Makers of etch and deposition tools must know the pressure in the chamber to run a recipe, whatever gas is in it. They need a heated capacitance diaphragm vacuum gauge that fits the chamber's present port and cable.

The gas carries chlorine, oxygen plasma and particles, and leaves deposits on a sensing element cooler than 85 °C. Nothing may reach that element in a straight line. Whatever collects the dirt is renewed through the port by the tool's own technician. Zero is set at the gauge without opening it, and its status lights can be read from the side.

We expect to sell 3,000 a year, at a works cost of 420 euros or less. We are a vacuum instrument maker with machining, welding, furnace, leak-test and calibration shops. Our suppliers cast, forge, mould, spin, form sheet, grind, plate, coat, and make glass, ceramics, bellows, rubber goods and electronics.

| Need | Target or limit |
|---|---|
| Output | 0 to 10 V for 0 to 20 Torr absolute |
| Process port | 1/2 inch female face seal, 7/8-14 UNF nut for a 27 mm spanner; sealing bead on a 14.5 mm circle, 14.2 mm inside the nut's mouth; gasket 19.8 mm across |
| Leak rate | 1 × 10⁻⁹ mbar·l/s helium at most |
| Electrical port | 15-pin male D-sub, 4-40 UNC locking posts 33.3 mm apart |
| Supply | 24 V DC, 18 W at most |
| Sensing element | 85 °C or more in a room at 15 to 40 °C |
| Width | 95 mm at most |
| Height, gasket to connector top | 160 mm at most |
| Mass | 1 kg at most |
| Overpressure | 2 bar absolute without damage |
| Handling | 100 N sideways at the top of the body, 100 N pull along it, 50 N on the connector |

**Design reasoning**

**Measuring four microns**

Full scale is 20 Torr, or 2,666 Pa, and the same element must survive 2 bar, 75 times as much. So the diaphragm has to be soft in use and land on something when overloaded.

I first consider a nickel alloy diaphragm against a ceramic electrode plate. The alloy expands about 6 ppm/K more than alumina. Over a 30 mm span and 85 K of warming that is 30 × 6e-6 × 85 = 0.015 mm, several times any deflection I want to measure. An alumina diaphragm between alumina plates has no such mismatch and stands up to chlorine.

I take 0.25 mm thickness over the 30 mm span. Its bending stiffness is D = Et³/12(1−ν²) = 0.51 N·m, so at full scale the centre bows pa⁴/64D = 4.1 µm. A 0.2 mm disc would bow about 8 µm, too much of a small gap for a nearly linear reading. The fired glass seal above the diaphragm is 25 µm thick and serves as the spacer. Less a 5 µm glass film over the electrodes, the free gap is 20 µm. A 6 mm gold electrode then gives 8.85 × 28.3 / 20 = 12.5 pF, near enough, and gains about 3 pF at full scale. A ring of the same area, 24 to 24.75 mm across, hardly sees the bow. Subtracting it cancels drift common to both.

Unsupported at 2 bar, the rim stress would be 0.75 × 0.2 × (15/0.25)² = 540 MPa, and still over 400 MPa once the disc's own stretching is counted, which breaks alumina. The upper plate therefore has a 26 mm island, lapped level with its rim, that catches the diaphragm after 20 µm. The space above is a sealed vacuum, kept by a bought getter pill under a small alumina cap. A spring of 304 wire holds the pill.

The plates are 38 mm across and 5 mm thick, pressed, fired and lapped. The diaphragm is tape cast. A stub of Fe-Ni-Co alloy, whose expansion is close to alumina's, is brazed to the lower plate and welded to the steel tube. Chlorine attacks it and its silver-copper braze, so both need a resistant plating, still to be chosen and tested.

**Hot cell, cool boards**

Heating the whole body is simplest, but an 82 by 110 mm body has about 0.039 m² of skin. At 10 W/m²K and 85 K it loses 33 W, and I have 18. So I put a small oven inside insulation and hold it at 100 °C.

The oven is a 6061 block, cup and lid, 54 mm across: the 38 mm cell, 1 mm clearance a side, and a 7 mm wall that has room for three long M3 screws. The block holds a bought 15 W cartridge heater, a Pt1000 sensor and a 130 °C cut-out. It also grips the gas tube, so the gas is warmed on its way in. Silicone foam surrounds the oven, 8 mm thick below and at the sides and 9 mm above, thinned to 3.5 mm at the rear where the wires rise.

The oven must also carry the body. Three posts join it to the base, each with a neck 2.4 mm in diameter and 4.2 mm long. In titanium they lose 3 × 7 × 4.52e-6 / 0.0042 × 85 = 1.9 W. Stainless would lose 4.4 W and aluminium over 45 W. With the housing taken at room temperature, foam at 0.06 W/mK loses about 8 W and the tube about 2 W, so the total is about 12 W. The processor chops the heater to keep within 15 W.

The boards could stand beside the oven. But a 95 mm sleeve with 2 mm walls leaves only 13.4 mm beside the 77.6 mm inner can, even with the can pushed to one side, and two boards on 11 mm spacers take 14.2 mm. They go on top, flat, in one stack: capacitance converter, power, processor. The upright D-sub is soldered to the top board.

**A clean way in that can be renewed**

A straight tube would let plasma see the diaphragm. A stack of offset discs would block it, but needs spacers and many small pieces. I choose one turned 316L baffle with a helical groove, nearly five turns in 19.4 mm. It runs in a 9.6 mm bore with 0.05 mm clearance a side. A laser-cut screen is spot-welded to it. The screen's three spring tabs snap behind a 45° flank in the tube, and pliers on the baffle's stem draw the whole trap out through the 10.2 mm port bore.

Deposits on the bore below the screen would stay behind, so a turned 316L liner covers it, 9.3 mm across, 27 mm long and 0.3 mm thick. It is spot-welded to the screen and leaves with the trap. The tabs spring out through three 2.8 mm slots, and a flare to 9.9 mm at the mouth narrows the gap around it. Thin gas passes in proportion to area² / (perimeter × length). That is 52² / (37 × 27) = 2.7 mm² for the liner around the stem and 6² / (10 × 110) = 0.033 mm² for the groove, so the liner hardly slows the gas.

Gland and tube are 316L, turned from bar and laser welded. There is no elastomer on the gas side. The 316 nut has two helium holes at the gasket; the silvering its thread needs isn't in the model yet. It slides back 18.1 mm, which takes its mouth 3.9 mm behind the bead, so the gasket is easy to place. An LDPE plug guards the bead until fitting.

**The housing and its cost**

At 3,000 a year the cost aim decides the inner can. Turned from solid it starts as about 1.1 kg of bar. As an A380 die casting it weighs some 135 g and brings its deck and board pillars with it. The die should pay back, at the price of 1° of draft and even 2.5 mm walls.

The sleeve is bored from 6063 tube and the base turned from 6061. The hood and three light guides are moulded PC. Foam pads and the sponge ring under the cell are die cut, and the side rings are foamed in a mould. Screws, connectors, heater and sensors are bought.

A hand's pull on the sleeve goes through one M2.5 screw into the can, not into the connector. The D-sub's locking posts clamp brass bushes that stand 0.3 mm above the hood, so the hood isn't squeezed.

**Order of assembly**

The cell is brazed and glass-sealed first, then welded to the tube. Support ring and cup go on from below. The clamp slides in sideways, because the cell already blocks the tube's top, and the block follows. Base, posts and bottom foam come next, then lid and long screws. The nut is slipped on the gland and the gland welded, with the beam passing 4.6 mm clear of the nut. Foam, can, boards, sleeve and hood follow from above. Baffle, screen and liner, welded together, and then the plug go in last.

**Check against the brief**

- Output: the gap and capacitance suit 0 to 20 Torr. The 0 to 10 V circuit is still to be designed, and accuracy and drift tested.
- Process port: met, with the bead on 14.5 mm, 14.2 mm deep, a 27 mm hexagon and a 20.4 mm bore round the gasket.
- Leak rate: to be tested on every gauge.
- Electrical port: met, 15-pin male with 4-40 posts 33.3 mm apart. The present cable's pin assignment must be asked of the buyer.
- Supply: 15 W on average, by the processor's limit. A 40 W heater, though chopped, would still draw 40 W in each pulse and miss the limit. So the heater is wound for 15 W at 24 V, which covers the 12 W loss and leaves 3 W for the boards. Warm-up is no slower, since the average is held to 15 W either way. The peaks the whole gauge draws are to be tested.
- Sensing element: the heat balance allows 100 °C at 15 °C ambient. Evenness across the cell, and board temperature in a 40 °C room, are to be tested.
- Width: met, 82 mm.
- Height: met, 26.3 + 110.4 + 3.8 = 140.5 mm.
- Mass: met, 899 g.
- Overpressure: the island stops the diaphragm. I estimate 190 MPa at its rim at 2.6 bar; to be tested.
- Sideways push: the gland just behind its neck sees 100 N × 130 mm / 117 mm³ = 111 MPa, against about 170 MPa yield. A post neck sees 66 MPa from tilt and 52 MPa from bending, far below titanium's yield of about 830 MPa. The clamp presses on the tube's collar with 2,000 N, where tipping asks for 100 × 87 / 6.5 = 1,340 N. Whether the gasket stays tight, and the hood stays seated when the push lands on it, is to be tested.
- Pull: on the sleeve, 100 N / 3 mm² = 33 MPa of shear in its screw, where even soft A2-50 stainless bears 120, met. The hood itself hangs on two snap arms, and that is to be tested.
- Connector: under 50 N even a 25 mm strip of the top board, spanning 54 mm, sees 6 × 50 × 54/4 / (25 × 1.6²) = 63 MPa, and FR4 bears 300, met.
- Works cost: not costed; quotes and shop times must be summed against 420 euros before release. The cast can, moulded hood, die-cut foam and bar-turned parts serve it.
- Dirt, zero and lights: the trap comes out through the port and brings the liner with it. Without the liner, deposits in the gland would stay behind, which misses the brief. The bore still left bare misses it too. The only straight way past the baffle is its 0.05 mm gap, which ends on the tube's cone, so none reaches the element. Two 1.3 mm holes admit a pin to the buttons, which like the LEDs aren't modelled yet, and the light guides end at the hood's edge.

Some weak spots stay open. The liner and lower trap run cooler than the cell and will collect deposits. The liner's slots leave 18 mm² of the bore bare and its end 19 mm², together 4%, and what settles there stays. The tube's bore is also the outer wall of the baffle's groove, 3.14 × 9.6 × 3 = 90 mm² for each turn, and what settles on it beside the lower turns stays too. A thin sleeve round a slimmer baffle, a second one inside the tabs and a liner 0.6 mm longer must cover these places, and all leave with the trap. Block, cup and base stay on the tube for good behind the last weld, so a failed cell, or a failed sensor or cut-out cemented into the block, scraps that whole unit. The heater is held by a set screw and can be drawn out. The getter spring will lose force when the getter is fired, as 304 wire stays springy only to about 290 °C. It must change to nickel alloy X-750, which needs a test.

design.py (build123d, millimetres) builds the pieces and their assembly, and ends with product, the parts list, where each made piece names the folder of its shop programs. Its other words: bodies: what moves as one, the first standing still; joins: how the copies of a body hold; joints: a tree, each at 0 in the pose drawn; after: joints that move first; holds_by: the pair that keeps a setting, or hand, or load; lifted: off the floor for this move; stops: copies that meet at the end of a range; order: each copy with the way it comes from, and how far; show: about six seconds of the product at work; stands: false if it is held, hung or bolted down; mounted: what a wall, door or bench holds; comes_out: pulls right out; along: threaded on before the wire is fixed; part_of: the larger machine; yearly: how many are made in a year; spec: the ratings, loads, sizes and flows of such a product; harnesses: wires and cables with their ends, holds and runs, cut to length; fills: oil, gas, sand, potting or vacuum in a vessel, not drawn. Part 1 of 2:

FILE: design.py
"""Heated capacitance diaphragm gauge, 20 Torr, standing on its shipping plug with its back toward -Y."""
from math import cos, radians, sin, tan

from build123d import *


# Housing. Sizes that end in _Z are heights over the underside of the body.
BODY_D, BODY_H, SLEEVE_BORE = 82, 110.4, 78
BAND_D, BAND_Z, BAND_W, BAND_LEAD = 75.8, 62, 6, 4  # steadies the sleeve on the top of the chassis
CATCH_D, CATCH_Z, CATCH_W = 79.6, 84, 4  # groove for the hood's snap arms
ARM_W, BARB_D, BARB_H, BARB_PLAY = 10, 79.3, 3.5, 0.15
END_PLAY = 0.5  # takes up what a stack of pieces strays
SEAM_R, SEAM_Z = 115, 104.5  # the seam is an arc that is level at the back and falls to the front
CROWN_R, CROWN_WALL, CROWN_FLARE, HOOD_H, HOOD_DRAFT, HOOD_SHIFT = 37.4, 2.2, 7, 42, 0.6, 0.18
LEDGE, LIP_D, LIP_BORE, LIP_H, LIP_END = 3, 77.7, 74.4, 2.5, 25  # lip
PANEL_R, PANEL_H, ROOF, ROOF_R, EAR_SPAN, EAR_W, EAR_Y = 33.5, 0.6, 2.2, 0.6, 72, 5, 4
LIGHT_ANGLES, LED_R, PIPE_R, PIPE_W, PIPE_H, PIPE_PLAY = (30, 43, 62), 30, 34, 2, 5, 0.2
BUTTON_ANGLES, JACK_ANGLE, CONTROL_R, PINHOLE, JACK_HOLE = (90, 111), 161, 29, 1.3, 7
BASE_D, BASE_LIP, BASE_FLOOR, BASE_H, BASE_HOLE, BASE_SINK, SLEEVE_SEAT = 79.8, 2, 5, 10, 14, 4.4, 80
RIM_D, RIM_BORE, RIM_SCREW_Z, RIM_SCREW_R, RIM_SINK = 72, 64, 6.5, 38.55, 5.6
RIM_ANGLES, SLEEVE_ANGLE, SLEEVE_SCREW_R = (0, 120, 240), 180, 40.9
M25, M25_CLEAR = 2.5, 2.9
CAN_D, CAN_WALL, CAN_DRAFT, DECK_Z = 77.6, 2.5, 1, 68.5
WIRE_Y, WIRE_HOLE, LEAD_WAY, WINDOW_W, WINDOW_L = -28.5, 7, 5, 18, 26

# Process port: 1/2 inch female face seal, 7/8-14 UNF
THREAD_D, THREAD_PITCH, THREAD_L, THREAD_CORE = 22.23, 1.814, 9.5, 20.4
NUT_AF, NUT_H, NUT_DEPTH, NUT_BORE, NUT_COLLAR_D, NUT_COLLAR_H = 27, 22.4, 19, 15.5, 26.4, 2.4
NUT_CORNERS, NUT_BEVEL, NUT_EDGE, TEST_HOLE, TEST_SINK = 30.6, 1, 0.3, 1.6, 2.6
RELIEF_D, RELIEF_END, GUIDE_DEPTH = 22.4, 12, 13  # a ramp leads the 19.8 gasket on into the core bore, which centres it
BEAD_D, BEAD_H, BEAD_W, BEAD_DEPTH = 14.5, 0.4, 1.6, 14.2
HEAD_D, HEAD_H, GLAND_NECK_D, GLAND_NECK_H, GLAND_H = 18.8, NUT_DEPTH - BEAD_DEPTH, 15.2, 1.5, 12.8
TUBE_D, TUBE_BORE, WELD_D, WELD_W, WELD_Z = 12.7, 10.2, 13.4, 2, -13.5
CUFF_H, CUFF_PLAY = 0.5, 0.05  # at each butt weld an outer cuff centres the two ends and melts into the bead
PLUG_AF, PLUG_HEX_H, PLUG_D, PLUG_HEAD_H, PLUG_NOSE, PLUG_TURN = 19, 5.5, 25.4, 7.5, 19.4, -16
GLAND_L = GLAND_H + CUFF_H
BEAD_Z = WELD_Z - GLAND_H
NUT_Z = BEAD_Z - BEAD_DEPTH
FLOOR_Z = NUT_Z - PLUG_HEAD_H
COLLAR_D, COLLAR_AF, COLLAR_H, COLLAR_Z, NECK_D, NECK_Z, BORE_Z = 16, 13, 3, 20.5, 5.7, 30, 21.5
SEAT_BORE, LEAD_IN_Z, LEAD_IN_L, LAND_Z, GROOVE_Z = 9.6, -12, 1, -10.2, -1  # the baffle's seat is narrower than the weld
BAFFLE_D, BAFFLE_CORE, BAFFLE_TURNS, BAFFLE_LEAD, BAFFLE_GROOVE, STEM_D, STEM_L = SEAT_BORE - 0.1, 5.5, 5, 4, 3, 3, 23
NOTCH_D, NOTCH_W = 2.2, 1.5  # for the pliers that draw the baffle
HELIX_START, BLUNT_X, BLUNT_L = 0.2, 3.1, 1
BAFFLE_L = (BAFFLE_TURNS - 1) * BAFFLE_LEAD + BAFFLE_GROOVE + 2 * HELIX_START
SCREEN_D, SCREEN_T, SCREEN_BORE, MESH_D, MESH_R = 9.3, 0.4, 3.2, 1, 3.65
TAB_ROOT, TAB_W, TAB_R, TAB_BEND, TAB_L = 2.6, 2.4, 4 * SCREEN_T, 87, 10
LINER_T, LINER_SLOT_W, LINER_SLOT_L, LINER_FLARE_D, LINER_FLARE_L = 0.3, TAB_W + 0.4, 12, 9.9, 1
LINER_L = BORE_Z - BAFFLE_L - SCREEN_T - BEAD_Z - 1  # ends 1 behind the tip of the bead, clear of the gasket

# Sensor cell: 20 Torr bows the diaphragm 0.004 into its free gap of 0.02. The 6 mm gold electrode goes from 12.2 to 15.2 pF,
# the reference ring round it (24 to 24.75) from 12.4 to 12.7. At 2.6 bar the diaphragm lies on their glass film, with 190 MPa at its rim.
CELL_D, SPAN_D, PLATE_T, RECESS, PORT_D, CELL_Z = 38, 30, 5, 0.5, 5, 35
DIAPHRAGM_T, MOAT_D, MOAT_H = 0.25, 26, 1
GLASS_T, FILM_T = 0.025, 0.005  # each fired glass seal, and the film; the seal over the diaphragm is the spacer that sets the gap
STUB_D, STUB_BORE, STUB_FLANGE_D, STUB_FLANGE_H, STUB_UP, STUB_DOWN = 4.9, 3.3, 9, 1, 3, CELL_Z - NECK_Z
LEAD_D, LEAD_L, LEAD_HOLE, LEAD_SEAT, VIA_D = 0.5, 32, 0.6, 2, 0.3
LEADS = [(-3, 0), (0, 17), (3, 0)]  # middle electrode, diaphragm, reference ring
CRANK, CRANK_H, CRANK_R = 3, 6, 1
GETTER_Y, POCKET_D, POCKET_H, GETTER_D, GETTER_H = -13.8, 4.5, 2.5, 6.5, 2.5
CAP_D, CAP_H, CAP_BORE, CAP_DEPTH = 9, 5.5, 7, 4.5
SPRING_D, SPRING_WIRE, SPRING_L = 4, 0.3, POCKET_H + GLASS_T + CAP_DEPTH - GETTER_H
DIAPHRAGM_Z = CELL_Z + PLATE_T + GLASS_T
UPPER_Z = DIAPHRAGM_Z + DIAPHRAGM_T + GLASS_T

# Oven
OVEN_D, BLOCK_Z, CUP_Z, LID_Z, OVEN_Z = 54, 13, 29, 52, 56.5
HUB_D, HUB_H, HUB_BORE = 17, 6, 12.75  # the hub ends 2 short of the cold base
WELL_D, WELL_Z, FLAT_Y, LUG_W, HEATER_Z, STAND_OUT = 32, 23, -21, 9, 18, 2
KEY_W, KEY_L, KEY_R = COLLAR_AF + 0.1, COLLAR_D + 1, 3  # the pocket that keeps the tube from turning
HEATER, PROBE, CUTOUT = (11, 6.5, 40), (-7, 3.2, 12), (-12.5, 4.7, 18)  # x, diameter, length of each bore
HEATER_PLAY, CEMENT_PLAY = 0.05, 0.2
CLAMP_D, CLAMP_T, CLAMP_SLOT, CLAMP_HOLES = 31, 5, 8, [(0, -11.6), (0, 11.6)]
TONGUE_W, TONGUE_L, TONGUE_WAY = 5.7, 26, 6  # keys the clamp in the block
CUP_BORE, CUP_HOLE, RING_D, RING_BORE, RING_T = 40, 17, 39.8, 18, 4  # the sponge ring damps the cell without loading it
POST_R, POST_ANGLES, POST_AF, POST_Z, POST_HEAD, POST_TAP = 23, (30, 150, 270), 5, 18, 8, 5.5
POST_NECK, FOOT_D, FOOT_H, STUD_ROOT, STUD_RELIEF = 2.4, 4.4, 0.8, 2.4, 1
M3, M3_CLEAR, M3_SEAT, M3_HEAD, SET_SCREW_L = 3, 3.4, 6, 3, 12
LAG_D, LAG_H, LAG_TOP_D, LAG_TOP_T, LAG_NOTCH, CHANNEL_W, CHANNEL_R = 70, 22, 69.6, 5, 11, 32, 31.5  # insulation
LAG_BOTTOM_T, LAG_Z = (BLOCK_Z - BASE_FLOOR) / 2, BLOCK_Z + 2 * LAG_H  # two layers of each piece; the chassis squeezes the stack by 1

# Electronics: the boards lie flat in one stack
BOARD_D, BOARD_T, BOARD_HOLE, POWER_EDGE, SPACER_L = 68, 1.6, 3.2, -16, 11
PILLARS, PADS, PAD_H = [(-27, -9), (27, -9), (-18, 16), (18, 16)], [(0, -10), (0, 27)], 2
SENSE_W, SENSE_L, SENSE_Y = 27, 46, (PADS[0][1] + PADS[1][1]) / 2
SHIELD_W, SHIELD_L, SHIELD_H, SHIELD_T, SHIELD_R, SHIELD_FOOT = 14, 26, 5, 0.5, 0.5, 9.5
GRID, SOCKET_H, HEADER_H, LINK_AT, STACK_AT = 2.54, 8.5, 2.5, (11, 3), (0, 16)  # 0.1 inch headers
DSUB_Y, DSUB_POSTS, DSUB_PITCH, DSUB_ROWS, DSUB_PROUD, UNC4, UNC4_PITCH = 2.5, 33.3, 2.77, 2.84, 3.8, 2.85, 0.635  # DA-15, 4-40 UNC
FLANGE_L, FLANGE_W, FLANGE_PLAY, BUSH_D, BUSH_H, BUSH_HOLE = 39.2, 12.5, 0.4, 4, 2.5, 4.6  # the locking posts clamp bushes, not the hood
JACK_DEPTH = 12.1  # takes a 2.5 mm plug, 11 to 12 long
VOLTS, WATTS = 24, 15  # the heater needs the full 24 V; the processor reads the supply and chops the heater to stay within these watts
SENSE_Z = DECK_Z + PAD_H
POWER_Z = SENSE_Z + BOARD_T + HEADER_H + END_PLAY + SOCKET_H
TOP_Z = POWER_Z + BOARD_T + SPACER_L
DSUB_H = BODY_H - ROOF - TOP_Z - BOARD_T

UP = (Align.CENTER, Align.CENTER, Align.MIN)
DOWN = (Align.CENTER, Align.CENTER, Align.MAX)


def polar(r, angle):
    return r * cos(radians(angle)), r * sin(radians(angle))


def lean(height, angle):
    return height * tan(radians(angle))


POSTS = [polar(POST_R, a) for a in POST_ANGLES]
BUTTONS = [polar(CONTROL_R, a) for a in BUTTON_ANGLES]
JACK_AT = polar(CONTROL_R, JACK_ANGLE)
LOCKS = [(-DSUB_POSTS / 2, DSUB_Y), (DSUB_POSTS / 2, DSUB_Y)]
DSUB_PINS = [((k - 7) * DSUB_PITCH / 2, DSUB_ROWS / 2 * (-1) ** k) for k in range(15)]


def section(*corners):
    """Half section of a round piece, from (diameter, z) corners."""
    return Face(Wire.make_polygon([(d / 2, 0, z) for d, z in corners]))


def holes(places, d, z0=-150, z1=150):
    """Holes along Z in the piece that is being built; through unless heights are given."""
    with Locations(*[(x, y, z0) for x, y in places]):
        Cylinder(d / 2, z1 - z0, align=UP, mode=Mode.SUBTRACT)


def radial(r, z, angles):
    """Places on a cylinder, with Z pointing outward."""
    return [Rot(0, 0, a) * Pos(r, 0, z) * Rot(0, 90, 0) for a in angles]


def sunk_holes(r, z, angles):
    """Radial holes for countersunk M2.5 screws whose heads end at this radius."""
    with Locations(*radial(r + 0.3, z, angles)):
        CounterSinkHole(M25_CLEAR / 2, RIM_SINK / 2 + 0.3, 4, 90)


def under_seam(crest):
    """All that lies under a seam whose crest is at this height."""
    return Solid.make_cylinder(SEAM_R, 2 * BODY_D, Plane((-BODY_D, -BODY_D / 2, crest - SEAM_R), (0, 0, -1), (1, 0, 0)))


def crown_plan(r):
    """Round at the front and flaring to the back; r holds at the top of the hood, the plan lies at its foot."""
    r += lean(HOOD_H, HOOD_DRAFT)
    x, y = polar(r, CROWN_FLARE)
    wide = x + lean(BODY_D, CROWN_FLARE)
    with BuildSketch(Plane.XY.offset(-HOOD_H)) as plan:
        with BuildLine():
            ThreePointArc((x, y), (0, r), (-x, y))
            Polyline((-x, y), (-wide, y - BODY_D), (wide, y - BODY_D), (x, y))
        make_face()
    return plan.sketch


def make_sleeve():
    band_top, groove = BAND_Z + BAND_W, CATCH_Z - CATCH_W
    with BuildPart() as sleeve:
        revolve(section((SLEEVE_SEAT, 0), (BODY_D, 0), (BODY_D, BODY_H), (SLEEVE_BORE, BODY_H), (SLEEVE_BORE, band_top), (BAND_D, band_top),
                        (BAND_D, BAND_Z), (SLEEVE_BORE, BAND_Z - BAND_LEAD), (SLEEVE_BORE, BASE_LIP), (SLEEVE_SEAT, BASE_LIP)))
        holes([(0, 0)], CATCH_D, groove, CATCH_Z)
        add(under_seam(SEAM_Z), mode=Mode.INTERSECT)
        sunk_holes(SLEEVE_SCREW_R, RIM_SCREW_Z, [SLEEVE_ANGLE])
    return sleeve.part


def lip_cone():
    return Solid.make_cone(LIP_D / 2 - lean(HOOD_H, HOOD_DRAFT), LIP_D / 2, HOOD_H, Plane.XY.offset(-HOOD_H))


def lip_room():
    with BuildPart() as room:
        revolve(section((0, -HOOD_H), (LIP_BORE + 2 * lean(HOOD_H - ROOF, HOOD_DRAFT), -HOOD_H), (LIP_BORE, -ROOF), (0, -ROOF)))
        fillet(room.edges().sort_by(Axis.Z)[-1], ROOF_R)
    return room.part


def hood_room():
    with BuildPart() as room:
        extrude(crown_plan(CROWN_R - CROWN_WALL), HOOD_H - ROOF, dir=(0, 0, 1), taper=HOOD_DRAFT)
        fillet(room.edges().group_by(Axis.Z)[-1], ROOF_R)
        add(lip_room(), mode=Mode.INTERSECT)
        with BuildSketch(Plane((0, DSUB_Y, -ROOF))):
            RectangleRounded(FLANGE_L + 2 * FLANGE_PLAY, FLANGE_W + 2 * FLANGE_PLAY, 1)
        extrude(amount=FLANGE_PLAY)
    return room.part


def make_hood():
    """Origin in the top face."""
    seam, drafted = SEAM_Z - BODY_H, lean(HOOD_H, HOOD_DRAFT)
    catch = CATCH_Z - BARB_PLAY - BODY_H
    tip = catch - BARB_H
    with BuildPart() as arms:  # at each side the lip runs on as a snap arm
        with BuildSketch(Plane.YZ):
            Trapezoid(ARM_W, -tip, 88, rotation=180, align=(Align.CENTER, Align.MIN))
        extrude(amount=BODY_D, both=True)
    with BuildPart() as lip:
        revolve(section((LIP_BORE, tip), (LIP_D - 1, tip), (BARB_D, catch - 0.5), (BARB_D, catch), (LIP_BORE, catch)))
        add(arms.part, mode=Mode.INTERSECT)
        add(lip_cone())
        add(under_seam(seam), mode=Mode.INTERSECT)
        add([lip_room(), under_seam(seam - LIP_H) - arms.part], mode=Mode.SUBTRACT)
        split(bisect_by=Plane.XZ.offset(-LIP_END))
    with BuildPart() as hood:
        extrude(crown_plan(CROWN_R), HOOD_H - PANEL_H, dir=(0, 0, 1), taper=HOOD_DRAFT)
        with BuildSketch():  # raised panel with an ear at each side
            Circle(PANEL_R)
            Rectangle(2 * PANEL_R, BODY_D, align=(Align.CENTER, Align.MAX))
            with Locations((0, EAR_Y)):
                RectangleRounded(EAR_SPAN, EAR_W, 1)
        extrude(amount=-PANEL_H)
        add(under_seam(seam + LEDGE))
        with Locations((0, -HOOD_SHIFT)):  # set back, so that its drafted wall meets the sleeve all along the seam
            Cone(BODY_D / 2 + HOOD_SHIFT, BODY_D / 2 + HOOD_SHIFT - drafted, HOOD_H, align=DOWN, mode=Mode.INTERSECT)
        add([under_seam(seam), hood_room()], mode=Mode.SUBTRACT)
        add(lip.part)
        with Locations(*[(x, y, -ROOF) for x, y in BUTTONS]):  # pin guides
            Cone(1.7, 1.9, 2.6, align=DOWN)
        holes(BUTTONS, PINHOLE)
        holes([JACK_AT], JACK_HOLE)
        holes(LOCKS, BUSH_HOLE)
        with BuildSketch(Plane((0, DSUB_Y, 0))):
            add(dsub_outline(0.7))
        extrude(amount=-ROOF, mode=Mode.SUBTRACT)
        with BuildSketch(Plane.XY.offset(-PANEL_H - PIPE_H)):  # slots for the lights
            with Locations(*[Rot(0, 0, a) * Pos(PIPE_R, 0) for a in LIGHT_ANGLES]):
                Rectangle(PIPE_H, PIPE_W, align=(Align.MIN, Align.CENTER))
        extrude(amount=PIPE_H, taper=-1, mode=Mode.SUBTRACT)
    return hood.part


def make_light_pipe():
    """A 45 degree mirror over the LED turns its light outward. X is the radius, Y the height."""
    tail, tail_h = LED_R - 1.5, PIPE_H + PANEL_H - ROOF - PIPE_PLAY
    with BuildPart() as pipe:
        with BuildSketch():
            Polygon((tail, 0), (CROWN_R, 0), (CROWN_R, PIPE_H), (PIPE_R, PIPE_H), (PIPE_R, tail_h), (tail + tail_h - 0.5, tail_h), (tail, 0.5), align=None)
        extrude(amount=(PIPE_W - PIPE_PLAY) / 2, both=True)
    return pipe.part


def make_base():
    with BuildPart() as base:
        revolve(section((BASE_HOLE, 0), (BASE_D, 0), (BASE_D, BASE_LIP), (RIM_D, BASE_LIP), (RIM_D, BASE_H - 0.5), (RIM_D - 1, BASE_H),
                        (RIM_BORE, BASE_H), (RIM_BORE, BASE_FLOOR), (BASE_HOLE, BASE_FLOOR)))
        with Locations(*[Pos(*p) * Rot(180, 0, 0) for p in POSTS]):
            CounterSinkHole(M3 / 2, BASE_SINK / 2, BASE_FLOOR, 90)
        for d, angles in ((M25, RIM_ANGLES), (M25_CLEAR, [SLEEVE_ANGLE])):
            with Locations(*radial(RIM_D / 2, RIM_SCREW_Z, angles)):
                Hole(d / 2, 6)
    return base.part


def can(wall=0):
    """The outside of the chassis, or the room that lies one wall within it."""
    d, h = CAN_D - 2 * wall, DECK_Z - BASE_LIP - wall
    return Solid.make_cone(d / 2, d / 2 - lean(h, CAN_DRAFT), h)


def chassis_casting():
    deck = DECK_Z - BASE_LIP
    with BuildPart() as casting:
        add(can())
        add(can(CAN_WALL), mode=Mode.SUBTRACT)
        with BuildSketch(Plane.XY.offset(deck)), Locations(*PILLARS):
            Circle(3.5)
        extrude(amount=POWER_Z - DECK_Z, taper=1.5)
        with BuildSketch(Plane.XY.offset(deck)), Locations(*PADS):
            Circle(3.5)
        extrude(amount=PAD_H, taper=3)
        fillet(casting.edges().filter_by(GeomType.CIRCLE).filter_by_position(Axis.Z, deck - CAN_WALL - 0.1, deck + 0.1), 0.8)
        holes([(0, WIRE_Y)], WIRE_HOLE)
        with BuildSketch(Plane((0, SENSE_Y, deck))):  # the cell's leads rise through this window in plain sight
            RectangleRounded(WINDOW_W, WINDOW_L, 3)
        extrude(amount=-CAN_WALL, taper=5, mode=Mode.SUBTRACT)
    return casting.part


def make_chassis():
    """Inner can and partition"""
    with BuildPart() as chassis:
        add(chassis_casting())
        top = POWER_Z - BASE_LIP
        holes(PILLARS, M3, top - 6, top)
        holes(PILLARS, 2.5, top - 8, top)
        holes(PADS, M3)
        sunk_holes(RIM_SCREW_R, RIM_SCREW_Z - BASE_LIP, RIM_ANGLES)
        with Locations(*radial(CAN_D / 2, RIM_SCREW_Z - BASE_LIP, [SLEEVE_ANGLE])):
            Hole(M25 / 2, 2 * CAN_WALL)
    return chassis.part


def make_nut():
    with BuildPart() as nut:
        with BuildSketch():
            RegularPolygon(NUT_AF / 2, 6, major_radius=False)
        extrude(amount=NUT_H)
        hexagon, edge = NUT_H - NUT_COLLAR_H, NUT_H - NUT_EDGE
        revolve(section((THREAD_D + 1, 0), (NUT_COLLAR_D, 0), (NUT_CORNERS, NUT_BEVEL), (NUT_CORNERS, hexagon - NUT_BEVEL), (NUT_COLLAR_D, hexagon),
                        (NUT_COLLAR_D, edge), (NUT_COLLAR_D - 2 * NUT_EDGE, NUT_H), (NUT_BORE + 2 * NUT_EDGE, NUT_H), (NUT_BORE, edge),
                        (NUT_BORE, NUT_DEPTH), (THREAD_CORE, NUT_DEPTH), (THREAD_CORE, GUIDE_DEPTH), (RELIEF_D, RELIEF_END), (RELIEF_D, THREAD_L),
                        (THREAD_D, THREAD_L), (THREAD_D, 0.5)), mode=Mode.INTERSECT)
        with Locations(*radial(NUT_AF / 2, BEAD_DEPTH, (90, 270))):  # leak-test holes at the gasket
            CounterSinkHole(TEST_HOLE / 2, TEST_SINK / 2, 4, 90)
    return nut.part


def plug_room():
    with BuildPart() as room:  # cored out from the head
        Cone(8, 7.7, PLUG_HEAD_H + BEAD_DEPTH - 2, align=UP)
        fillet(room.edges().sort_by(Axis.Z)[-1], 1)
    return room.part


def make_plug():
    with BuildPart() as plug:
        with BuildSketch():
            RegularPolygon(PLUG_AF / 2 - lean(PLUG_HEX_H, 1), 6, major_radius=False)
        extrude(amount=PLUG_HEX_H, taper=-1)
        end, tip = PLUG_HEAD_H + THREAD_L, PLUG_HEAD_H + BEAD_DEPTH
        revolve(section((0, PLUG_HEX_H), (PLUG_D, PLUG_HEX_H), (PLUG_D, PLUG_HEAD_H), (THREAD_D, PLUG_HEAD_H), (THREAD_D, end),
                        (PLUG_NOSE, end + 1.4), (PLUG_NOSE, tip), (0, tip)))
        add(plug_room(), mode=Mode.SUBTRACT)
    return plug.part


def make_gland():
    """Origin at the tip of the sealing bead."""
    with BuildPart() as gland:
        with BuildSketch(Plane.XZ):
            with BuildLine():
                neck = HEAD_H + GLAND_NECK_H
                bead = ThreePointArc(((BEAD_D - BEAD_W) / 2, BEAD_H), (BEAD_D / 2, 0), ((BEAD_D + BEAD_W) / 2, BEAD_H))
                Polyline(bead @ 1, (HEAD_D / 2, BEAD_H), (HEAD_D / 2, HEAD_H), (GLAND_NECK_D / 2, HEAD_H), (GLAND_NECK_D / 2, neck), (TUBE_D / 2, neck),
                         (TUBE_D / 2, GLAND_L - WELD_W), (WELD_D / 2, GLAND_H - CUFF_H), (WELD_D / 2, GLAND_L), (TUBE_BORE / 2, GLAND_L),
                         (TUBE_BORE / 2, BEAD_H), bead @ 0)
            make_face()
        revolve()
        holes([(0, 0)], TUBE_D + CUFF_PLAY, GLAND_H)
    return gland.part


def tube_way():
    """The bore from the weld on: a lead-in, a land, and a groove whose 45 degree flank catches the screen's tabs."""
    flank = (TUBE_BORE - SEAT_BORE) / 2
    return [(TUBE_BORE, WELD_Z), (TUBE_BORE, LEAD_IN_Z), (SEAT_BORE, LEAD_IN_Z + LEAD_IN_L), (SEAT_BORE, LAND_Z), (TUBE_BORE, LAND_Z + flank),
            (TUBE_BORE, GROOVE_Z - LEAD_IN_L), (SEAT_BORE, GROOVE_Z)]


def make_tube():
    """Origin where it leaves the body."""
    with BuildPart() as tube:
        top, end = COLLAR_Z + COLLAR_H, NECK_Z + CUFF_H
        revolve(section(*tube_way(), (SEAT_BORE, BORE_Z), (STUB_BORE, BORE_Z + lean((SEAT_BORE - STUB_BORE) / 2, 20)), (STUB_BORE, end), (NECK_D, end),
                        (NECK_D, top), (COLLAR_D, top), (COLLAR_D, COLLAR_Z), (TUBE_D, COLLAR_Z), (TUBE_D, WELD_Z)))
        holes([(0, 0)], STUB_D + CUFF_PLAY, NECK_Z)
        Box(COLLAR_AF, BODY_D, BODY_H, mode=Mode.INTERSECT)  # flats on the collar
    return tube.part


def make_baffle():
    """The helix leaves no straight path to the cell; the stem is its handle"""
    helix = Wire(Edge.make_helix(BAFFLE_LEAD, BAFFLE_LEAD, BAFFLE_CORE / 2))
    groove = section((BAFFLE_CORE, 0), (BAFFLE_D + 1, 0), (BAFFLE_D + 1, BAFFLE_GROOVE), (BAFFLE_CORE, BAFFLE_GROOVE))
    turn = Solid.sweep(groove, helix, is_frenet=True)
    with BuildPart() as baffle:
        Cylinder(BAFFLE_D / 2, BAFFLE_L, align=UP, rotation=(0, 0, 45))
        for k in range(-1, BAFFLE_TURNS):
            add(Pos(0, 0, HELIX_START + k * BAFFLE_LEAD) * turn, mode=Mode.SUBTRACT)
        with Locations((BLUNT_X, 0, 0), (BLUNT_X, 0, BAFFLE_L)):  # takes off the flight's feather ends
            Box(BAFFLE_D, BAFFLE_D, 2 * BLUNT_L, align=(Align.MIN, Align.CENTER, Align.CENTER), mode=Mode.SUBTRACT)
        Cylinder(STEM_D / 2, STEM_L, align=DOWN)
        add(Pos(0, 0, NOTCH_W - STEM_L) * round_piece(BAFFLE_D, NOTCH_W, NOTCH_D), mode=Mode.SUBTRACT)
    return baffle.part


def screen_disc(tab=0):
    with BuildSketch() as disc:
        Circle(SCREEN_D / 2)
        Circle(SCREEN_BORE / 2, mode=Mode.SUBTRACT)
        with PolarLocations(TAB_ROOT - 0.4, 3):  # reliefs beside the tabs
            Rectangle(3, TAB_W + 1, align=(Align.MIN, Align.CENTER), mode=Mode.SUBTRACT)
            Rectangle(0.4 + tab, TAB_W, align=(Align.MIN, Align.CENTER))
        for start in (48, 72):
            with PolarLocations(MESH_R, 3, start):
                Circle(MESH_D / 2, mode=Mode.SUBTRACT)
    return disc.sketch


def make_screen():
    """Its three tabs spring 0.3 out behind the tube's land, and are drawn 0.15 into the groove that they press on"""
    with BuildPart() as tab:
        with BuildSketch(Plane.YZ.offset(TAB_ROOT)):
            Rectangle(TAB_W, SCREEN_T, align=(Align.CENTER, Align.MIN))
        revolve(axis=Axis((TAB_ROOT, 0, SCREEN_T + TAB_R), (0, -1, 0)), revolution_arc=TAB_BEND)
        extrude(tab.faces().sort_by(Axis.Z)[-1], TAB_L)
    with BuildPart() as screen:
        extrude(screen_disc(), SCREEN_T)
        with PolarLocations(0, 3):
            add(tab.part)
    return screen.part


def make_liner():
    """Keeps deposits off the bore below the screen, whose tabs spring out through its slots. Shares the screen's origin"""
    bore, end = SCREEN_D - 2 * LINER_T, SCREEN_T + LINER_L
    with BuildPart() as liner:
        revolve(section((bore, SCREEN_T), (SCREEN_D, SCREEN_T), (SCREEN_D, end - LINER_FLARE_L), (LINER_FLARE_D, end),
                        (LINER_FLARE_D - 2 * LINER_T, end), (bore, end - LINER_FLARE_L)))
        with PolarLocations(0, 3):
            Box(SCREEN_D, LINER_SLOT_W, SCREEN_T + LINER_SLOT_L, align=(Align.MIN, Align.CENTER, Align.MIN), mode=Mode.SUBTRACT)
    return liner.part


def make_stub():
    """Origin on the brazed face"""
    with BuildPart() as stub:
        revolve(section((STUB_BORE, -STUB_DOWN), (STUB_D, -STUB_DOWN), (STUB_D, -STUB_FLANGE_H), (STUB_FLANGE_D, -STUB_FLANGE_H),
                        (STUB_FLANGE_D, 0), (STUB_D, 0), (STUB_D, STUB_UP), (STUB_BORE, STUB_UP)))
    return stub.part


def make_lower_plate():
    with BuildPart() as plate:
        revolve(section((PORT_D + 0.6, 0), (CELL_D, 0), (CELL_D, PLATE_T), (SPAN_D, PLATE_T), (SPAN_D, PLATE_T - RECESS),
                        (PORT_D, PLATE_T - RECESS), (PORT_D, 0.3)))
    return plate.part


def make_upper_plate():
    """Island and rim are lapped as one flat; the island carries the fixed electrodes and stops the diaphragm"""
    feet = [(x + CRANK, y) for x, y in LEADS]
    with BuildPart() as plate:
        revolve(section((0, 0), (MOAT_D, 0), (MOAT_D, MOAT_H), (SPAN_D, MOAT_H), (SPAN_D, 0), (CELL_D, 0), (CELL_D, PLATE_T), (0, PLATE_T)))
        holes(feet, VIA_D)
        holes(feet, LEAD_HOLE, LEAD_SEAT)  # each lead and its braze end on a shoulder, well back from the gap
        holes([(0, GETTER_Y)], 1.2)  # the getter pumps the reference chamber through the moat
        holes([(0, GETTER_Y)], POCKET_D, PLATE_T - POCKET_H)
    return plate.part


def round_piece(d, h, bore=0):
    with BuildPart() as piece:
        revolve(section((bore, 0), (d, 0), (d, h), (bore, h)))
    return piece.part


def make_diaphragm():
    return round_piece(CELL_D, DIAPHRAGM_T)


def make_lead():
    """The crank takes up the oven's growth between cell and board"""
    with BuildPart() as lead:
        with BuildLine(Plane.XZ):
            FilletPolyline((CRANK, 0), (CRANK, CRANK_H), (0, CRANK_H), (0, LEAD_L), radius=CRANK_R)
        with BuildSketch(), Locations((CRANK, 0)):
            Circle(LEAD_D / 2)
        sweep()
    return lead.part


def make_getter_spring():
    return round_piece(SPRING_D, SPRING_L, SPRING_D - 2 * SPRING_WIRE)


def make_support_ring():
    return round_piece(RING_D, RING_T, RING_BORE)


def make_getter_cap():
    with BuildPart() as cap:
        Cylinder(CAP_D / 2, CAP_H, align=UP)
        Cylinder(CAP_BORE / 2, CAP_DEPTH, align=UP, mode=Mode.SUBTRACT)
    return cap.part


def make_heater_block():
    """Origin in the underside, over the hub"""
    top, well, seat, level = (z - BLOCK_Z for z in (CUP_Z, WELL_Z, COLLAR_Z, HEATER_Z))
    with BuildPart() as block:
        revolve(section((HUB_BORE, -HUB_H), (HUB_D, -HUB_H), (HUB_D, 0), (OVEN_D, 0), (OVEN_D, top), (WELL_D, top), (WELL_D, well),
                        (COLLAR_AF, well), (COLLAR_AF, seat), (HUB_BORE, seat - 0.4)))
        with BuildSketch(Plane.XY.offset(seat)):
            RectangleRounded(KEY_W, KEY_L, KEY_R)
        extrude(amount=COLLAR_H, mode=Mode.SUBTRACT)
        flat = Plane.XZ.offset(-FLAT_Y)
        with BuildSketch(flat):  # a flat at each side of the rear post
            Rectangle(OVEN_D, OVEN_D)
            Rectangle(LUG_W, OVEN_D, mode=Mode.SUBTRACT)
        extrude(amount=OVEN_D, mode=Mode.SUBTRACT)
        with Locations((0, 0, well)):
            Box(TONGUE_WAY, OVEN_D, top, align=(Align.CENTER, Align.MIN, Align.MIN), mode=Mode.SUBTRACT)
        for x, d, length in (HEATER, PROBE, CUTOUT):
            with Locations(flat), Locations((x, level)):
                Hole(d / 2, length)
        with Locations(*radial(OVEN_D / 2, level, [0])):  # M4 set screw on the heater
            Hole(4 / 2, OVEN_D / 2 - HEATER[0])
        holes(POSTS + CLAMP_HOLES, M3_CLEAR, 0)
        holes(POSTS, M3_SEAT, 0, POST_Z - BLOCK_Z)
        holes(CLAMP_HOLES, M3_SEAT, 0, M3_HEAD)
    return block.part


def clamp_plan():
    with BuildSketch() as plan:
        Circle(CLAMP_D / 2)
        RectangleRounded(TONGUE_W, TONGUE_L, 1, align=(Align.CENTER, Align.MIN))
        fillet(plan.vertices().filter_by_position(Axis.Y, 1, CLAMP_D / 2), 1)
        SlotCenterPoint((CLAMP_D / 2, 0), (0, 0), CLAMP_SLOT, mode=Mode.SUBTRACT)
    return plan.sketch


def make_tube_clamp():
    """A horseshoe that two screws draw onto the tube's collar"""
    with BuildPart() as clamp:
        extrude(clamp_plan(), CLAMP_T)
        holes(CLAMP_HOLES, M3)
    return clamp.part


def make_oven_cup():
    with BuildPart() as cup:
        top, floor = LID_Z - CUP_Z, CELL_Z - RING_T - CUP_Z
        revolve(section((CUP_HOLE, 0), (OVEN_D, 0), (OVEN_D, top), (CUP_BORE, top), (CUP_BORE, floor), (CUP_HOLE, floor)))
        holes(POSTS, M3_CLEAR)
    return cup.part


def make_oven_lid():
    with BuildPart() as lid:
        Cylinder(OVEN_D / 2, OVEN_Z - LID_Z, align=UP)
        with Locations(*[(x, y, OVEN_Z - LID_Z) for x, y in POSTS]):
            CounterBoreHole(M3_CLEAR / 2, M3_SEAT / 2, M3_HEAD)
        holes(LEADS, M3_CLEAR)
    return lid.part


def make_oven_post():
    """The thin neck keeps the oven's heat from the base. Origin under the foot"""
    top = POST_Z - BASE_FLOOR
    with BuildPart() as post:
        with BuildSketch(Plane.XY.offset(top)):
            RegularPolygon(POST_AF / 2, 6, major_radius=False)
        extrude(amount=-POST_HEAD)
        revolve(section((0, top), (POST_NECK, top), (POST_NECK, FOOT_H), (FOOT_D, FOOT_H), (FOOT_D, 0), (STUD_ROOT, 0), (STUD_ROOT, -STUD_RELIEF),
                        (M3, -STUD_RELIEF), (M3, 0.3 - BASE_FLOOR), (STUD_ROOT, -BASE_FLOOR), (0, -BASE_FLOOR)))
        holes([(0, 0)], M3, top - POST_TAP)
        holes([(0, 0)], 2.5, top - POST_TAP - 1)
    return post.part


def make_bottom_insulation():
    with BuildPart() as pad:
        Cylinder(RIM_BORE / 2, LAG_BOTTOM_T, align=UP)
        Hole(HUB_D / 2)
        holes(POSTS, M3_SEAT)
    return pad.part


def make_side_insulation():
    """A channel up its inside takes the oven's wires"""
    with BuildSketch() as channel:
        Rectangle(CHANNEL_W, LAG_D, align=(Align.CENTER, Align.MAX))
        Circle(CHANNEL_R, mode=Mode.INTERSECT)
        fillet(channel.vertices(), 3.5)
    with BuildPart() as ring:
        Cylinder(LAG_D / 2, LAG_H, align=UP)
        Hole(OVEN_D / 2)
        extrude(channel.sketch, LAG_H, mode=Mode.SUBTRACT)
    return ring.part


def make_top_insulation():
    with BuildPart() as pad:
        with BuildSketch():
            Circle(LAG_TOP_D / 2)
            SlotCenterPoint((0, -LAG_TOP_D / 2), (0, WIRE_Y), LAG_NOTCH, mode=Mode.SUBTRACT)
            SlotCenterPoint((0, 0), LEADS[2], LEAD_WAY, mode=Mode.SUBTRACT)
        extrude(amount=LAG_TOP_T)
        holes([LEADS[1]], LEAD_WAY)
    return pad.part


def make_shield():
    """A hat with two side flaps over the capacitance converter"""
    half, foot, outer = SHIELD_L / 2, SHIELD_L / 2 + SHIELD_FOOT, SHIELD_R + SHIELD_T
    mid, roof, side = SHIELD_T / 2, SHIELD_H - SHIELD_T / 2, SHIELD_W / 2 + SHIELD_R + SHIELD_T / 2
    with BuildPart() as shield:
        with BuildSketch(Plane.YZ):
            with BuildLine():
                FilletPolyline((-foot, mid), (mid - half, mid), (mid - half, roof), (half - mid, roof), (half - mid, mid), (foot, mid), radius=SHIELD_R + mid)
            trace(line_width=SHIELD_T)
        extrude(amount=SHIELD_W / 2, both=True)
        with BuildSketch(Plane.XZ):
            with BuildLine():
                FilletPolyline((-side, SHIELD_T), (-side, roof), (side, roof), (side, SHIELD_T), radius=SHIELD_R + mid)
            trace(line_width=SHIELD_T)
        extrude(amount=half - 2 * outer, both=True)
        holes([(x, y - SENSE_Y) for x, y in PADS], M3_CLEAR)
    return shield.part


def make_interface_board():
    with BuildPart() as board:
        with BuildSketch():
            with Locations((0, SENSE_Y)):
                RectangleRounded(SENSE_W, SENSE_L, 4)
            with Locations(LINK_AT), GridLocations(GRID, GRID, 1, 4):
                Circle(0.5, mode=Mode.SUBTRACT)
        extrude(amount=BOARD_T)
        holes(PADS, BOARD_HOLE)
        holes(LEADS, LEAD_D + 0.2)
    return board.part


def round_board():
    with BuildPart() as board:
        Cylinder(BOARD_D / 2, BOARD_T, align=UP)
        holes(PILLARS, BOARD_HOLE)
        with Locations(STACK_AT), GridLocations(GRID, GRID, 8, 2):
            Hole(0.5)
    return board.part


def make_power_board():
    with BuildPart() as board:
        add(round_board())
        split(bisect_by=Plane.XZ.offset(-POWER_EDGE), keep=Keep.BOTTOM)
        with Locations(LINK_AT), GridLocations(GRID, GRID, 1, 4):
            Hole(0.5)
    return board.part


def make_processor_board():
    with BuildPart() as board:
        add(round_board())
        holes(LOCKS, BOARD_HOLE)
        holes([(x, y + DSUB_Y) for x, y in DSUB_PINS], 1)
        with Locations(JACK_AT), GridLocations(GRID, GRID, 1, 3):
            Hole(0.5)
    return board.part


# Bought parts
def dsub_outline(grow):
    """The inside of a DA-15 plug's shell, grown all round."""
    with BuildSketch() as outline:
        Trapezoid(26.1, 8.36, 80, rotation=180)
        fillet(outline.vertices(), 2.2)
        if grow:
            offset(amount=grow)
    return outline.sketch


def make_dsub():
    posts = [(x, 0) for x, _ in LOCKS]
    with BuildPart() as dsub:
        extrude(dsub_outline(1), DSUB_H)
        extrude(dsub_outline(0.4), DSUB_H + ROOF + DSUB_PROUD)
        extrude(Pos(0, 0, DSUB_H) * dsub_outline(0), ROOF + DSUB_PROUD, mode=Mode.SUBTRACT)
        with BuildSketch(Plane.XY.offset(DSUB_H)):
            RectangleRounded(FLANGE_L, FLANGE_W, 1)
        extrude(amount=-0.8)
        with Locations(*posts):  # threaded spacers with board locks
            Cylinder(2.5, DSUB_H, align=UP)
            Cylinder(1.5, 3, align=DOWN)
        holes(posts, UNC4, DSUB_H - 5)
        with Locations(*DSUB_PINS):
            Cylinder(0.5, DSUB_H + 5.3, align=UP)
            Cylinder(0.35, 3, align=DOWN)
    return dsub.part


def hex_pillar(af, height, thread, stud, depth):
    with BuildPart() as pillar:
        with BuildSketch():
            RegularPolygon(af / 2, 6, major_radius=False)
        extrude(amount=height)
        Cylinder(thread / 2, stud, align=DOWN)
        holes([(0, 0)], thread, height - depth)
    return pillar.part


def make_jack():
    with BuildPart() as jack:
        Cylinder(3.8, DSUB_H - 0.4, align=UP)
        Cylinder(JACK_HOLE / 2 - 0.5, DSUB_H + ROOF, align=UP)
        holes([(0, 0)], 2.6, DSUB_H + ROOF - JACK_DEPTH)
        with GridLocations(GRID, GRID, 1, 3):
            Cylinder(0.35, 3, align=DOWN)
    return jack.part


def make_header(columns, rows, height):
    with BuildPart() as header:
        Box(columns * GRID, rows * GRID, height, align=UP)
        with Locations((0, 0, -3)), GridLocations(GRID, GRID, columns, rows):
            Box(0.64, 0.64, height + 9, align=UP)
    return header.part


def make_socket(columns, rows):
    """Hangs under its board."""
    with BuildPart() as socket:
        Box(columns * GRID, rows * GRID, SOCKET_H, align=DOWN)
        with GridLocations(GRID, GRID, columns, rows):
            Box(0.64, 0.4, 3, align=UP)
            with Locations((0, 0, -SOCKET_H)):
                Box(0.64, 0.64, 6.5, align=UP, mode=Mode.SUBTRACT)
    return socket.part


def make_grommet():
    with BuildPart() as grommet:
        revolve(section((3, 1.5), (10, 1.5), (10, 0), (WIRE_HOLE, 0), (WIRE_HOLE, -CAN_WALL), (10, -CAN_WALL), (10, -CAN_WALL - 1.5), (3, -CAN_WALL - 1.5)))
    return grommet.part


def make_screw(d, length, head, key):
    """head: its (diameter, z) corners from the shank to the top; key: the hexagon socket, or None for a cross recess."""
    top = head[-1][1]
    with BuildPart() as screw:
        revolve(section((0, -length), (0.8 * d, -length), (d, 0.1 * d - length), *head, (0, top)))
        with BuildSketch(Plane.XY.offset(top)):
            if key:
                RegularPolygon(key / 2, 6, major_radius=False)
            else:
                Rectangle(d, 0.7)
                Rectangle(0.7, d)
        extrude(amount=-d / 2, mode=Mode.SUBTRACT)
    return screw.part


def point(z, x=0, y=0):
    return [x, y, z - FLOOR_Z]


def at(z, x=0, y=0):
    return Location(point(z, x, y))


def cartridge(x, d, length, play):
    """A heater, probe or cut-out in its bore in the block."""
    return at(HEATER_Z, x, FLAT_Y - STAND_OUT) * Rot(-90, 0, 0) * round_piece(d - play, length)

if __name__ == "__main__":
    cap_head = [(M3, 0), (5.5, 0), (5.5, M3_HEAD)]
    oven_screw, clamp_screw = make_screw(M3, 40, cap_head, 2.5), make_screw(M3, 12, cap_head, 2.5)
    pan_screw = make_screw(M3, 6, [(M3, 0), (5.6, 0), (5.6, 1.1), (3.4, 2.4)], None)
    rim_screw = make_screw(M25, 6, [(M25, -1.55), (RIM_SINK, 0)], 1.5)
    pipe, lead, post, ring = make_light_pipe(), make_lead(), make_oven_post(), make_side_insulation()
    spacer, lock = hex_pillar(5, SPACER_L, M3, 6, 6), hex_pillar(4.75, ROOF + DSUB_PROUD - BUSH_H, UNC4, 6.35, 3)
    bush, bottom_pad, top_pad = round_piece(BUSH_D, BUSH_H, M3), make_bottom_insulation(), make_top_insulation()
    assembly = Compound(children=[
        at(0) * make_sleeve(),  # Sleeve-1
        at(BODY_H) * make_hood(),  # Hood-1
        *[at(BODY_H - PANEL_H - PIPE_H) * Rot(0, 0, a) * Rot(90, 0, 0) * pipe for a in LIGHT_ANGLES],  # Light pipe
        at(0) * make_base(),  # Base-1
        at(BASE_LIP) * make_chassis(),  # Chassis-1
        at(0) * radial(SLEEVE_SCREW_R, RIM_SCREW_Z, [SLEEVE_ANGLE])[0] * rim_screw,  # Sleeve screw-1
        *[at(0) * place * rim_screw for place in radial(RIM_SCREW_R, RIM_SCREW_Z, RIM_ANGLES)],  # Rim screw
        at(NUT_Z) * make_nut(),  # Nut-1
        at(FLOOR_Z) * Rot(0, 0, PLUG_TURN) * make_plug(),  # Shipping plug-1
        at(BEAD_Z) * make_gland(),  # Gland-1
        at(0) * make_tube(),  # Tube-1
        at(BORE_Z - BAFFLE_L) * make_baffle(),  # Baffle-1
        at(BORE_Z - BAFFLE_L) * Rot(180, 0, 0) * make_screen(),  # Screen-1
        at(BORE_Z - BAFFLE_L) * Rot(180, 0, 0) * make_liner(),  # Liner-1
        at(CELL_Z) * make_stub(),  # Stub-1
        at(CELL_Z) * make_lower_plate(),  # Lower plate-1
        at(DIAPHRAGM_Z) * make_diaphragm(),  # Diaphragm-1
        at(UPPER_Z) * make_upper_plate(),  # Upper plate-1
        *[at(UPPER_Z + LEAD_SEAT, *p) * lead for p in LEADS],  # Lead
        at(UPPER_Z + PLATE_T - POCKET_H, 0, GETTER_Y) * make_getter_spring(),  # Getter spring-1
        at(UPPER_Z + PLATE_T - POCKET_H + SPRING_L, 0, GETTER_Y) * round_piece(GETTER_D, GETTER_H),  # Getter-1
        at(UPPER_Z + PLATE_T + GLASS_T, 0, GETTER_Y) * make_getter_cap(),  # Getter cap-1
        at(CELL_Z - RING_T) * make_support_ring(),  # Support ring-1
        at(BLOCK_Z) * make_heater_block(),  # Heater block-1
        cartridge(*HEATER, HEATER_PLAY),  # Heater-1
        cartridge(*PROBE, CEMENT_PLAY),  # Temperature probe-1
        cartridge(*CUTOUT, CEMENT_PLAY),  # Thermal cutout-1
        at(HEATER_Z, HEATER[0] + HEATER[1] / 2 - 0.03 + SET_SCREW_L) * Rot(0, 90, 0) * make_screw(4, SET_SCREW_L, [(4, 0)], 2),  # Set screw-1
        at(COLLAR_Z + COLLAR_H) * make_tube_clamp(),  # Tube clamp-1
        *[at(BLOCK_Z + M3_HEAD, *p) * Rot(180, 0, 0) * clamp_screw for p in CLAMP_HOLES],  # Clamp screw
        at(CUP_Z) * make_oven_cup(),  # Oven cup-1
        at(LID_Z) * make_oven_lid(),  # Oven lid-1
        *[at(BASE_FLOOR, *p) * post for p in POSTS],  # Oven post
        *[at(OVEN_Z - M3_HEAD, *p) * oven_screw for p in POSTS],  # Oven screw
        *[at(BASE_FLOOR + k * LAG_BOTTOM_T) * bottom_pad for k in range(2)],  # Bottom insulation
        *[at(BLOCK_Z + k * LAG_H) * ring for k in range(2)],  # Side insulation
        *[at(LAG_Z + k * LAG_TOP_T) * top_pad for k in range(2)],  # Top insulation
        at(DECK_Z, 0, WIRE_Y) * make_grommet(),  # Grommet-1
        at(SENSE_Z) * make_interface_board(),  # Interface board-1
        at(SENSE_Z + BOARD_T, *LINK_AT) * make_header(1, 4, HEADER_H),  # Link header-1
        at(SENSE_Z + BOARD_T, 0, SENSE_Y) * make_shield(),  # Shield-1
        *[at(SENSE_Z + BOARD_T + SHIELD_T, *p) * pan_screw for p in PADS],  # Shield screw
        at(POWER_Z) * make_power_board(),  # Power board-1
        at(POWER_Z, *LINK_AT) * make_socket(1, 4),  # Link socket-1
        at(POWER_Z + BOARD_T, *STACK_AT) * make_header(8, 2, SPACER_L - SOCKET_H - END_PLAY),  # Stack header-1
        *[at(POWER_Z + BOARD_T, *p) * spacer for p in PILLARS],  # Spacer
        at(TOP_Z) * make_processor_board(),  # Processor board-1
        at(TOP_Z, *STACK_AT) * make_socket(8, 2),  # Stack socket-1
        at(TOP_Z + BOARD_T, 0, DSUB_Y) * make_dsub(),  # Dsub connector-1
        at(TOP_Z + BOARD_T, *JACK_AT) * make_jack(),  # Jack-1
        *[at(TOP_Z + BOARD_T, *p) * pan_screw for p in PILLARS],  # Board screw
        *[at(BODY_H - ROOF, *p) * bush for p in LOCKS],  # Post bush
        *[at(BODY_H - ROOF + BUSH_H, *p) * lock for p in LOCKS],  # Locking post
    ])


def made(material, finish, *names, **more):
    return {name: {"folder": name.lower().replace(" ", "_"), "material": material, "finish": finish, **more} for name in names}


def thread(male, d, pitch, z0, z1, x=0, y=0):
    return {"male": male, "d": d, "pitch": pitch, "from": [x, y, z0], "to": [x, y, z1]}


def copies(name, count):
    return [f"{name}-{k + 1}" for k in range(count)]


def put(way, travel, *names):
    return {"put": list(names), "from": list(way), "travel": travel}


def leads(name, bore):
    return {"on": name, "by": "lead", "at": point(HEATER_Z, bore[0], FLAT_Y - STAND_OUT), "out": [0, -1, 0], "row": [1, 0, 0], "pitch": 1.2}


ABOVE, BELOW, BACK = (0, 0, 1), (0, 0, -1), (0, -1, 0)
PLUG_OUT, NUT_LIFT = -11 * 360, -NUT_Z - NUT_H
WETTED = ["Gland-1", "Tube-1", "Liner-1", "Screen-1", "Baffle-1", "Stub-1", "Lower plate-1", "Diaphragm-1"]

product = {
    "name": "Heated capacitance diaphragm vacuum gauge, 20 Torr",
    "yearly": 3000,
    "pieces": {
        **made("aluminium 6063-T6", "aluminium", "Sleeve"),
        **made("PC", "#1f2d55 plastic", "Hood"),
        **made("PC", "clear", "Light pipe"),
        **made("aluminium 6061-T6", "black anodised", "Base", threads=[thread(False, M3, 0.5, BASE_FLOOR, 0, *p) for p in POSTS]),
        **made("aluminium A380", "aluminium", "Chassis"),
        **made("stainless steel 316", "stainless steel", "Nut", threads=[thread(False, THREAD_D, THREAD_PITCH, 0, THREAD_L)]),
        **made("LDPE", "#1668d8 plastic", "Shipping plug", threads=[thread(True, THREAD_D, THREAD_PITCH, PLUG_HEAD_H, PLUG_HEAD_H + THREAD_L)]),
        **made("stainless steel 316L", "stainless steel", "Gland", "Tube", "Baffle", "Liner"),
        **made("stainless steel 316L", "stainless steel", "Screen", flexible=True),  # strip in spring temper
        **made("nickel alloy Kovar", "nickel", "Stub", "Lead"),
        **made("ceramic Al2O3", "white ceramic", "Lower plate", "Diaphragm", "Upper plate", "Getter cap"),
        **made("stainless steel 304", "stainless steel", "Getter spring"),
        **made("stainless steel 304", "stainless steel", "Tube clamp"),
        **made("titanium grade 5", "titanium", "Oven post", threads=[thread(True, M3, 0.5, 0, -BASE_FLOOR)]),  # set with thread locker
        **made("foam", "red rubber", "Support ring"),  # silicone sponge, good for 200 C
        **made("aluminium 6061-T6", "aluminium", "Heater block", "Oven cup", "Oven lid"),
        **made("foam", "#e6e0d0 foam", "Bottom insulation", "Side insulation", "Top insulation"),  # silicone foam, good for 200 C
        **made("nickel silver", "nickel silver", "Shield"),
        **made("FR4", "green plastic", "Interface board", "Power board", "Processor board"),
        "Getter": {"bought": "non-evaporable getter pill 6.5 x 2.5", "material": "zirconium alloy", "finish": "dark grey", "grams": 0.4},
        "Heater": {"bought": "cartridge heater 6.5 x 40, 24 V 15 W", "material": "stainless steel", "finish": "stainless steel", "grams": 6},
        "Temperature probe": {"bought": "Pt1000 temperature sensor 3 x 12", "material": "stainless steel", "finish": "stainless steel", "grams": 0.5},
        "Thermal cutout": {"bought": "thermal cut-out 130 C 3 A, insulated, 4.5 x 18", "material": "ceramic", "finish": "white ceramic", "grams": 1},
        "Grommet": {"bought": "grommet 3 x 7 for a 2.5 panel", "material": "silicone", "finish": "black rubber"},
        "Dsub connector": {"bought": "D-sub DA-15 male, upright, high profile, 4-40 inserts and board locks", "material": "steel", "finish": "nickel",
                           "grams": 9, "threads": [thread(False, UNC4, UNC4_PITCH, DSUB_H, DSUB_H - 5, x) for x, _ in LOCKS]},
        "Locking post": {"bought": "D-sub jack screw 4-40 UNC with locking patch", "material": "steel", "finish": "nickel",
                         "threads": [thread(True, UNC4, UNC4_PITCH, 0, -6.35)]},
        "Post bush": {"bought": "plain spacer 4 x 3 x 2.5", "material": "brass", "finish": "nickel"},
        "Jack": {"bought": "2.5 mm stereo jack socket, upright", "material": "PBT", "finish": "black plastic", "grams": 1},
        "Link header": {"bought": "pin header 1 x 4, 2.54", "material": "PBT", "finish": "black plastic"},
        "Link socket": {"bought": "pin socket 1 x 4, 2.54", "material": "PBT", "finish": "black plastic"},
        "Stack header": {"bought": "low pin header 2 x 8, 2.54", "material": "PBT", "finish": "black plastic"},
        "Stack socket": {"bought": "pin socket 2 x 8, 2.54", "material": "PBT", "finish": "black plastic"},
        "Spacer": {"bought": "hexagon spacer M3 x 11, male-female", "material": "brass", "finish": "nickel",
                   "threads": [thread(True, M3, 0.5, 0, -6), thread(False, M3, 0.5, SPACER_L, SPACER_L - 6)]},
        "Oven screw": {"bought": "ISO4762 M3x40", "finish": "stainless steel"},
        "Clamp screw": {"bought": "ISO4762 M3x12", "finish": "stainless steel"},
        "Set screw": {"bought": "ISO4026 M4x12"},
        "Rim screw": {"bought": "ISO10642 M2.5x6"},
        "Sleeve screw": {"bought": "ISO10642 M2.5x6", "finish": "stainless steel"},
        "Shield screw": {"bought": "ISO7045 M3x6"},
        "Board screw": {"bought": "ISO7045 M3x6"},
    },
    "bodies": {"gauge": ["Tube-1"], "nut": ["Nut-1"], "plug": ["Shipping plug-1"]},
    "joins": [
        ["Stub-1", "Lower plate-1", "braze"],  # active Ag-Cu-Ti filler
        *[[name, "Upper plate-1", "braze"] for name in copies("Lead", 3)],  # the outer one's hole meets the diaphragm's gold track in a dot of silver paste
        ["Diaphragm-1", "Lower plate-1", "glue"], ["Diaphragm-1", "Upper plate-1", "glue"], ["Getter cap-1", "Upper plate-1", "glue"],  # fired glass seals
        ["Tube-1", "Stub-1", "weld"],  # laser butt weld, through the wall
        ["Gland-1", "Tube-1", "weld"],  # laser butt weld, through the wall: the gauge turns under a beam that passes 4.6 over the nut
        ["Screen-1", "Baffle-1", "weld"],  # laser spots, so that the stem draws the whole trap out
        ["Liner-1", "Screen-1", "weld"],  # laser spots at the screen's rim, between the tabs
        ["Screen-1", "Tube-1", "snap"],  # three tabs in the bore's groove
        ["Hood-1", "Sleeve-1", "snap"],  # the two come off together
        ["Temperature probe-1", "Heater block-1", "glue"], ["Thermal cutout-1", "Heater block-1", "glue"],  # thermal cement
        *[[name, "Hood-1", "glue"] for name in copies("Light pipe", 3)],
        *[[name, "Interface board-1", "solder"] for name in (*copies("Lead", 3), "Link header-1")],
        *[[name, "Power board-1", "solder"] for name in ("Link socket-1", "Stack header-1")],
        *[[name, "Processor board-1", "solder"] for name in ("Stack socket-1", "Dsub connector-1", "Jack-1")],
    ],
    "joints": [
        {"name": "nut", "type": "turn-slide", "on": "gauge", "moves": "nut", "at": point(NUT_Z), "axis": ABOVE, "range": [0, NUT_LIFT], "after": {"plug": PLUG_OUT},
         "holds_by": "hand"},  # free until the chamber's male thread takes it
        {"name": "plug", "type": "screw", "on": "nut", "moves": "plug", "at": point(NUT_Z), "axis": ABOVE, "pitch": THREAD_PITCH, "range": [PLUG_OUT, 0],
         "comes_out": True, "lifted": True},
    ],
    "stops": [{"joint": "nut.slide", "at": 0, "between": ["Nut-1", "Gland-1"]}, {"joint": "nut.slide", "at": NUT_LIFT, "between": ["Nut-1", "Base-1"]},
              {"joint": "plug", "at": 0, "between": ["Shipping plug-1", "Nut-1"]}],
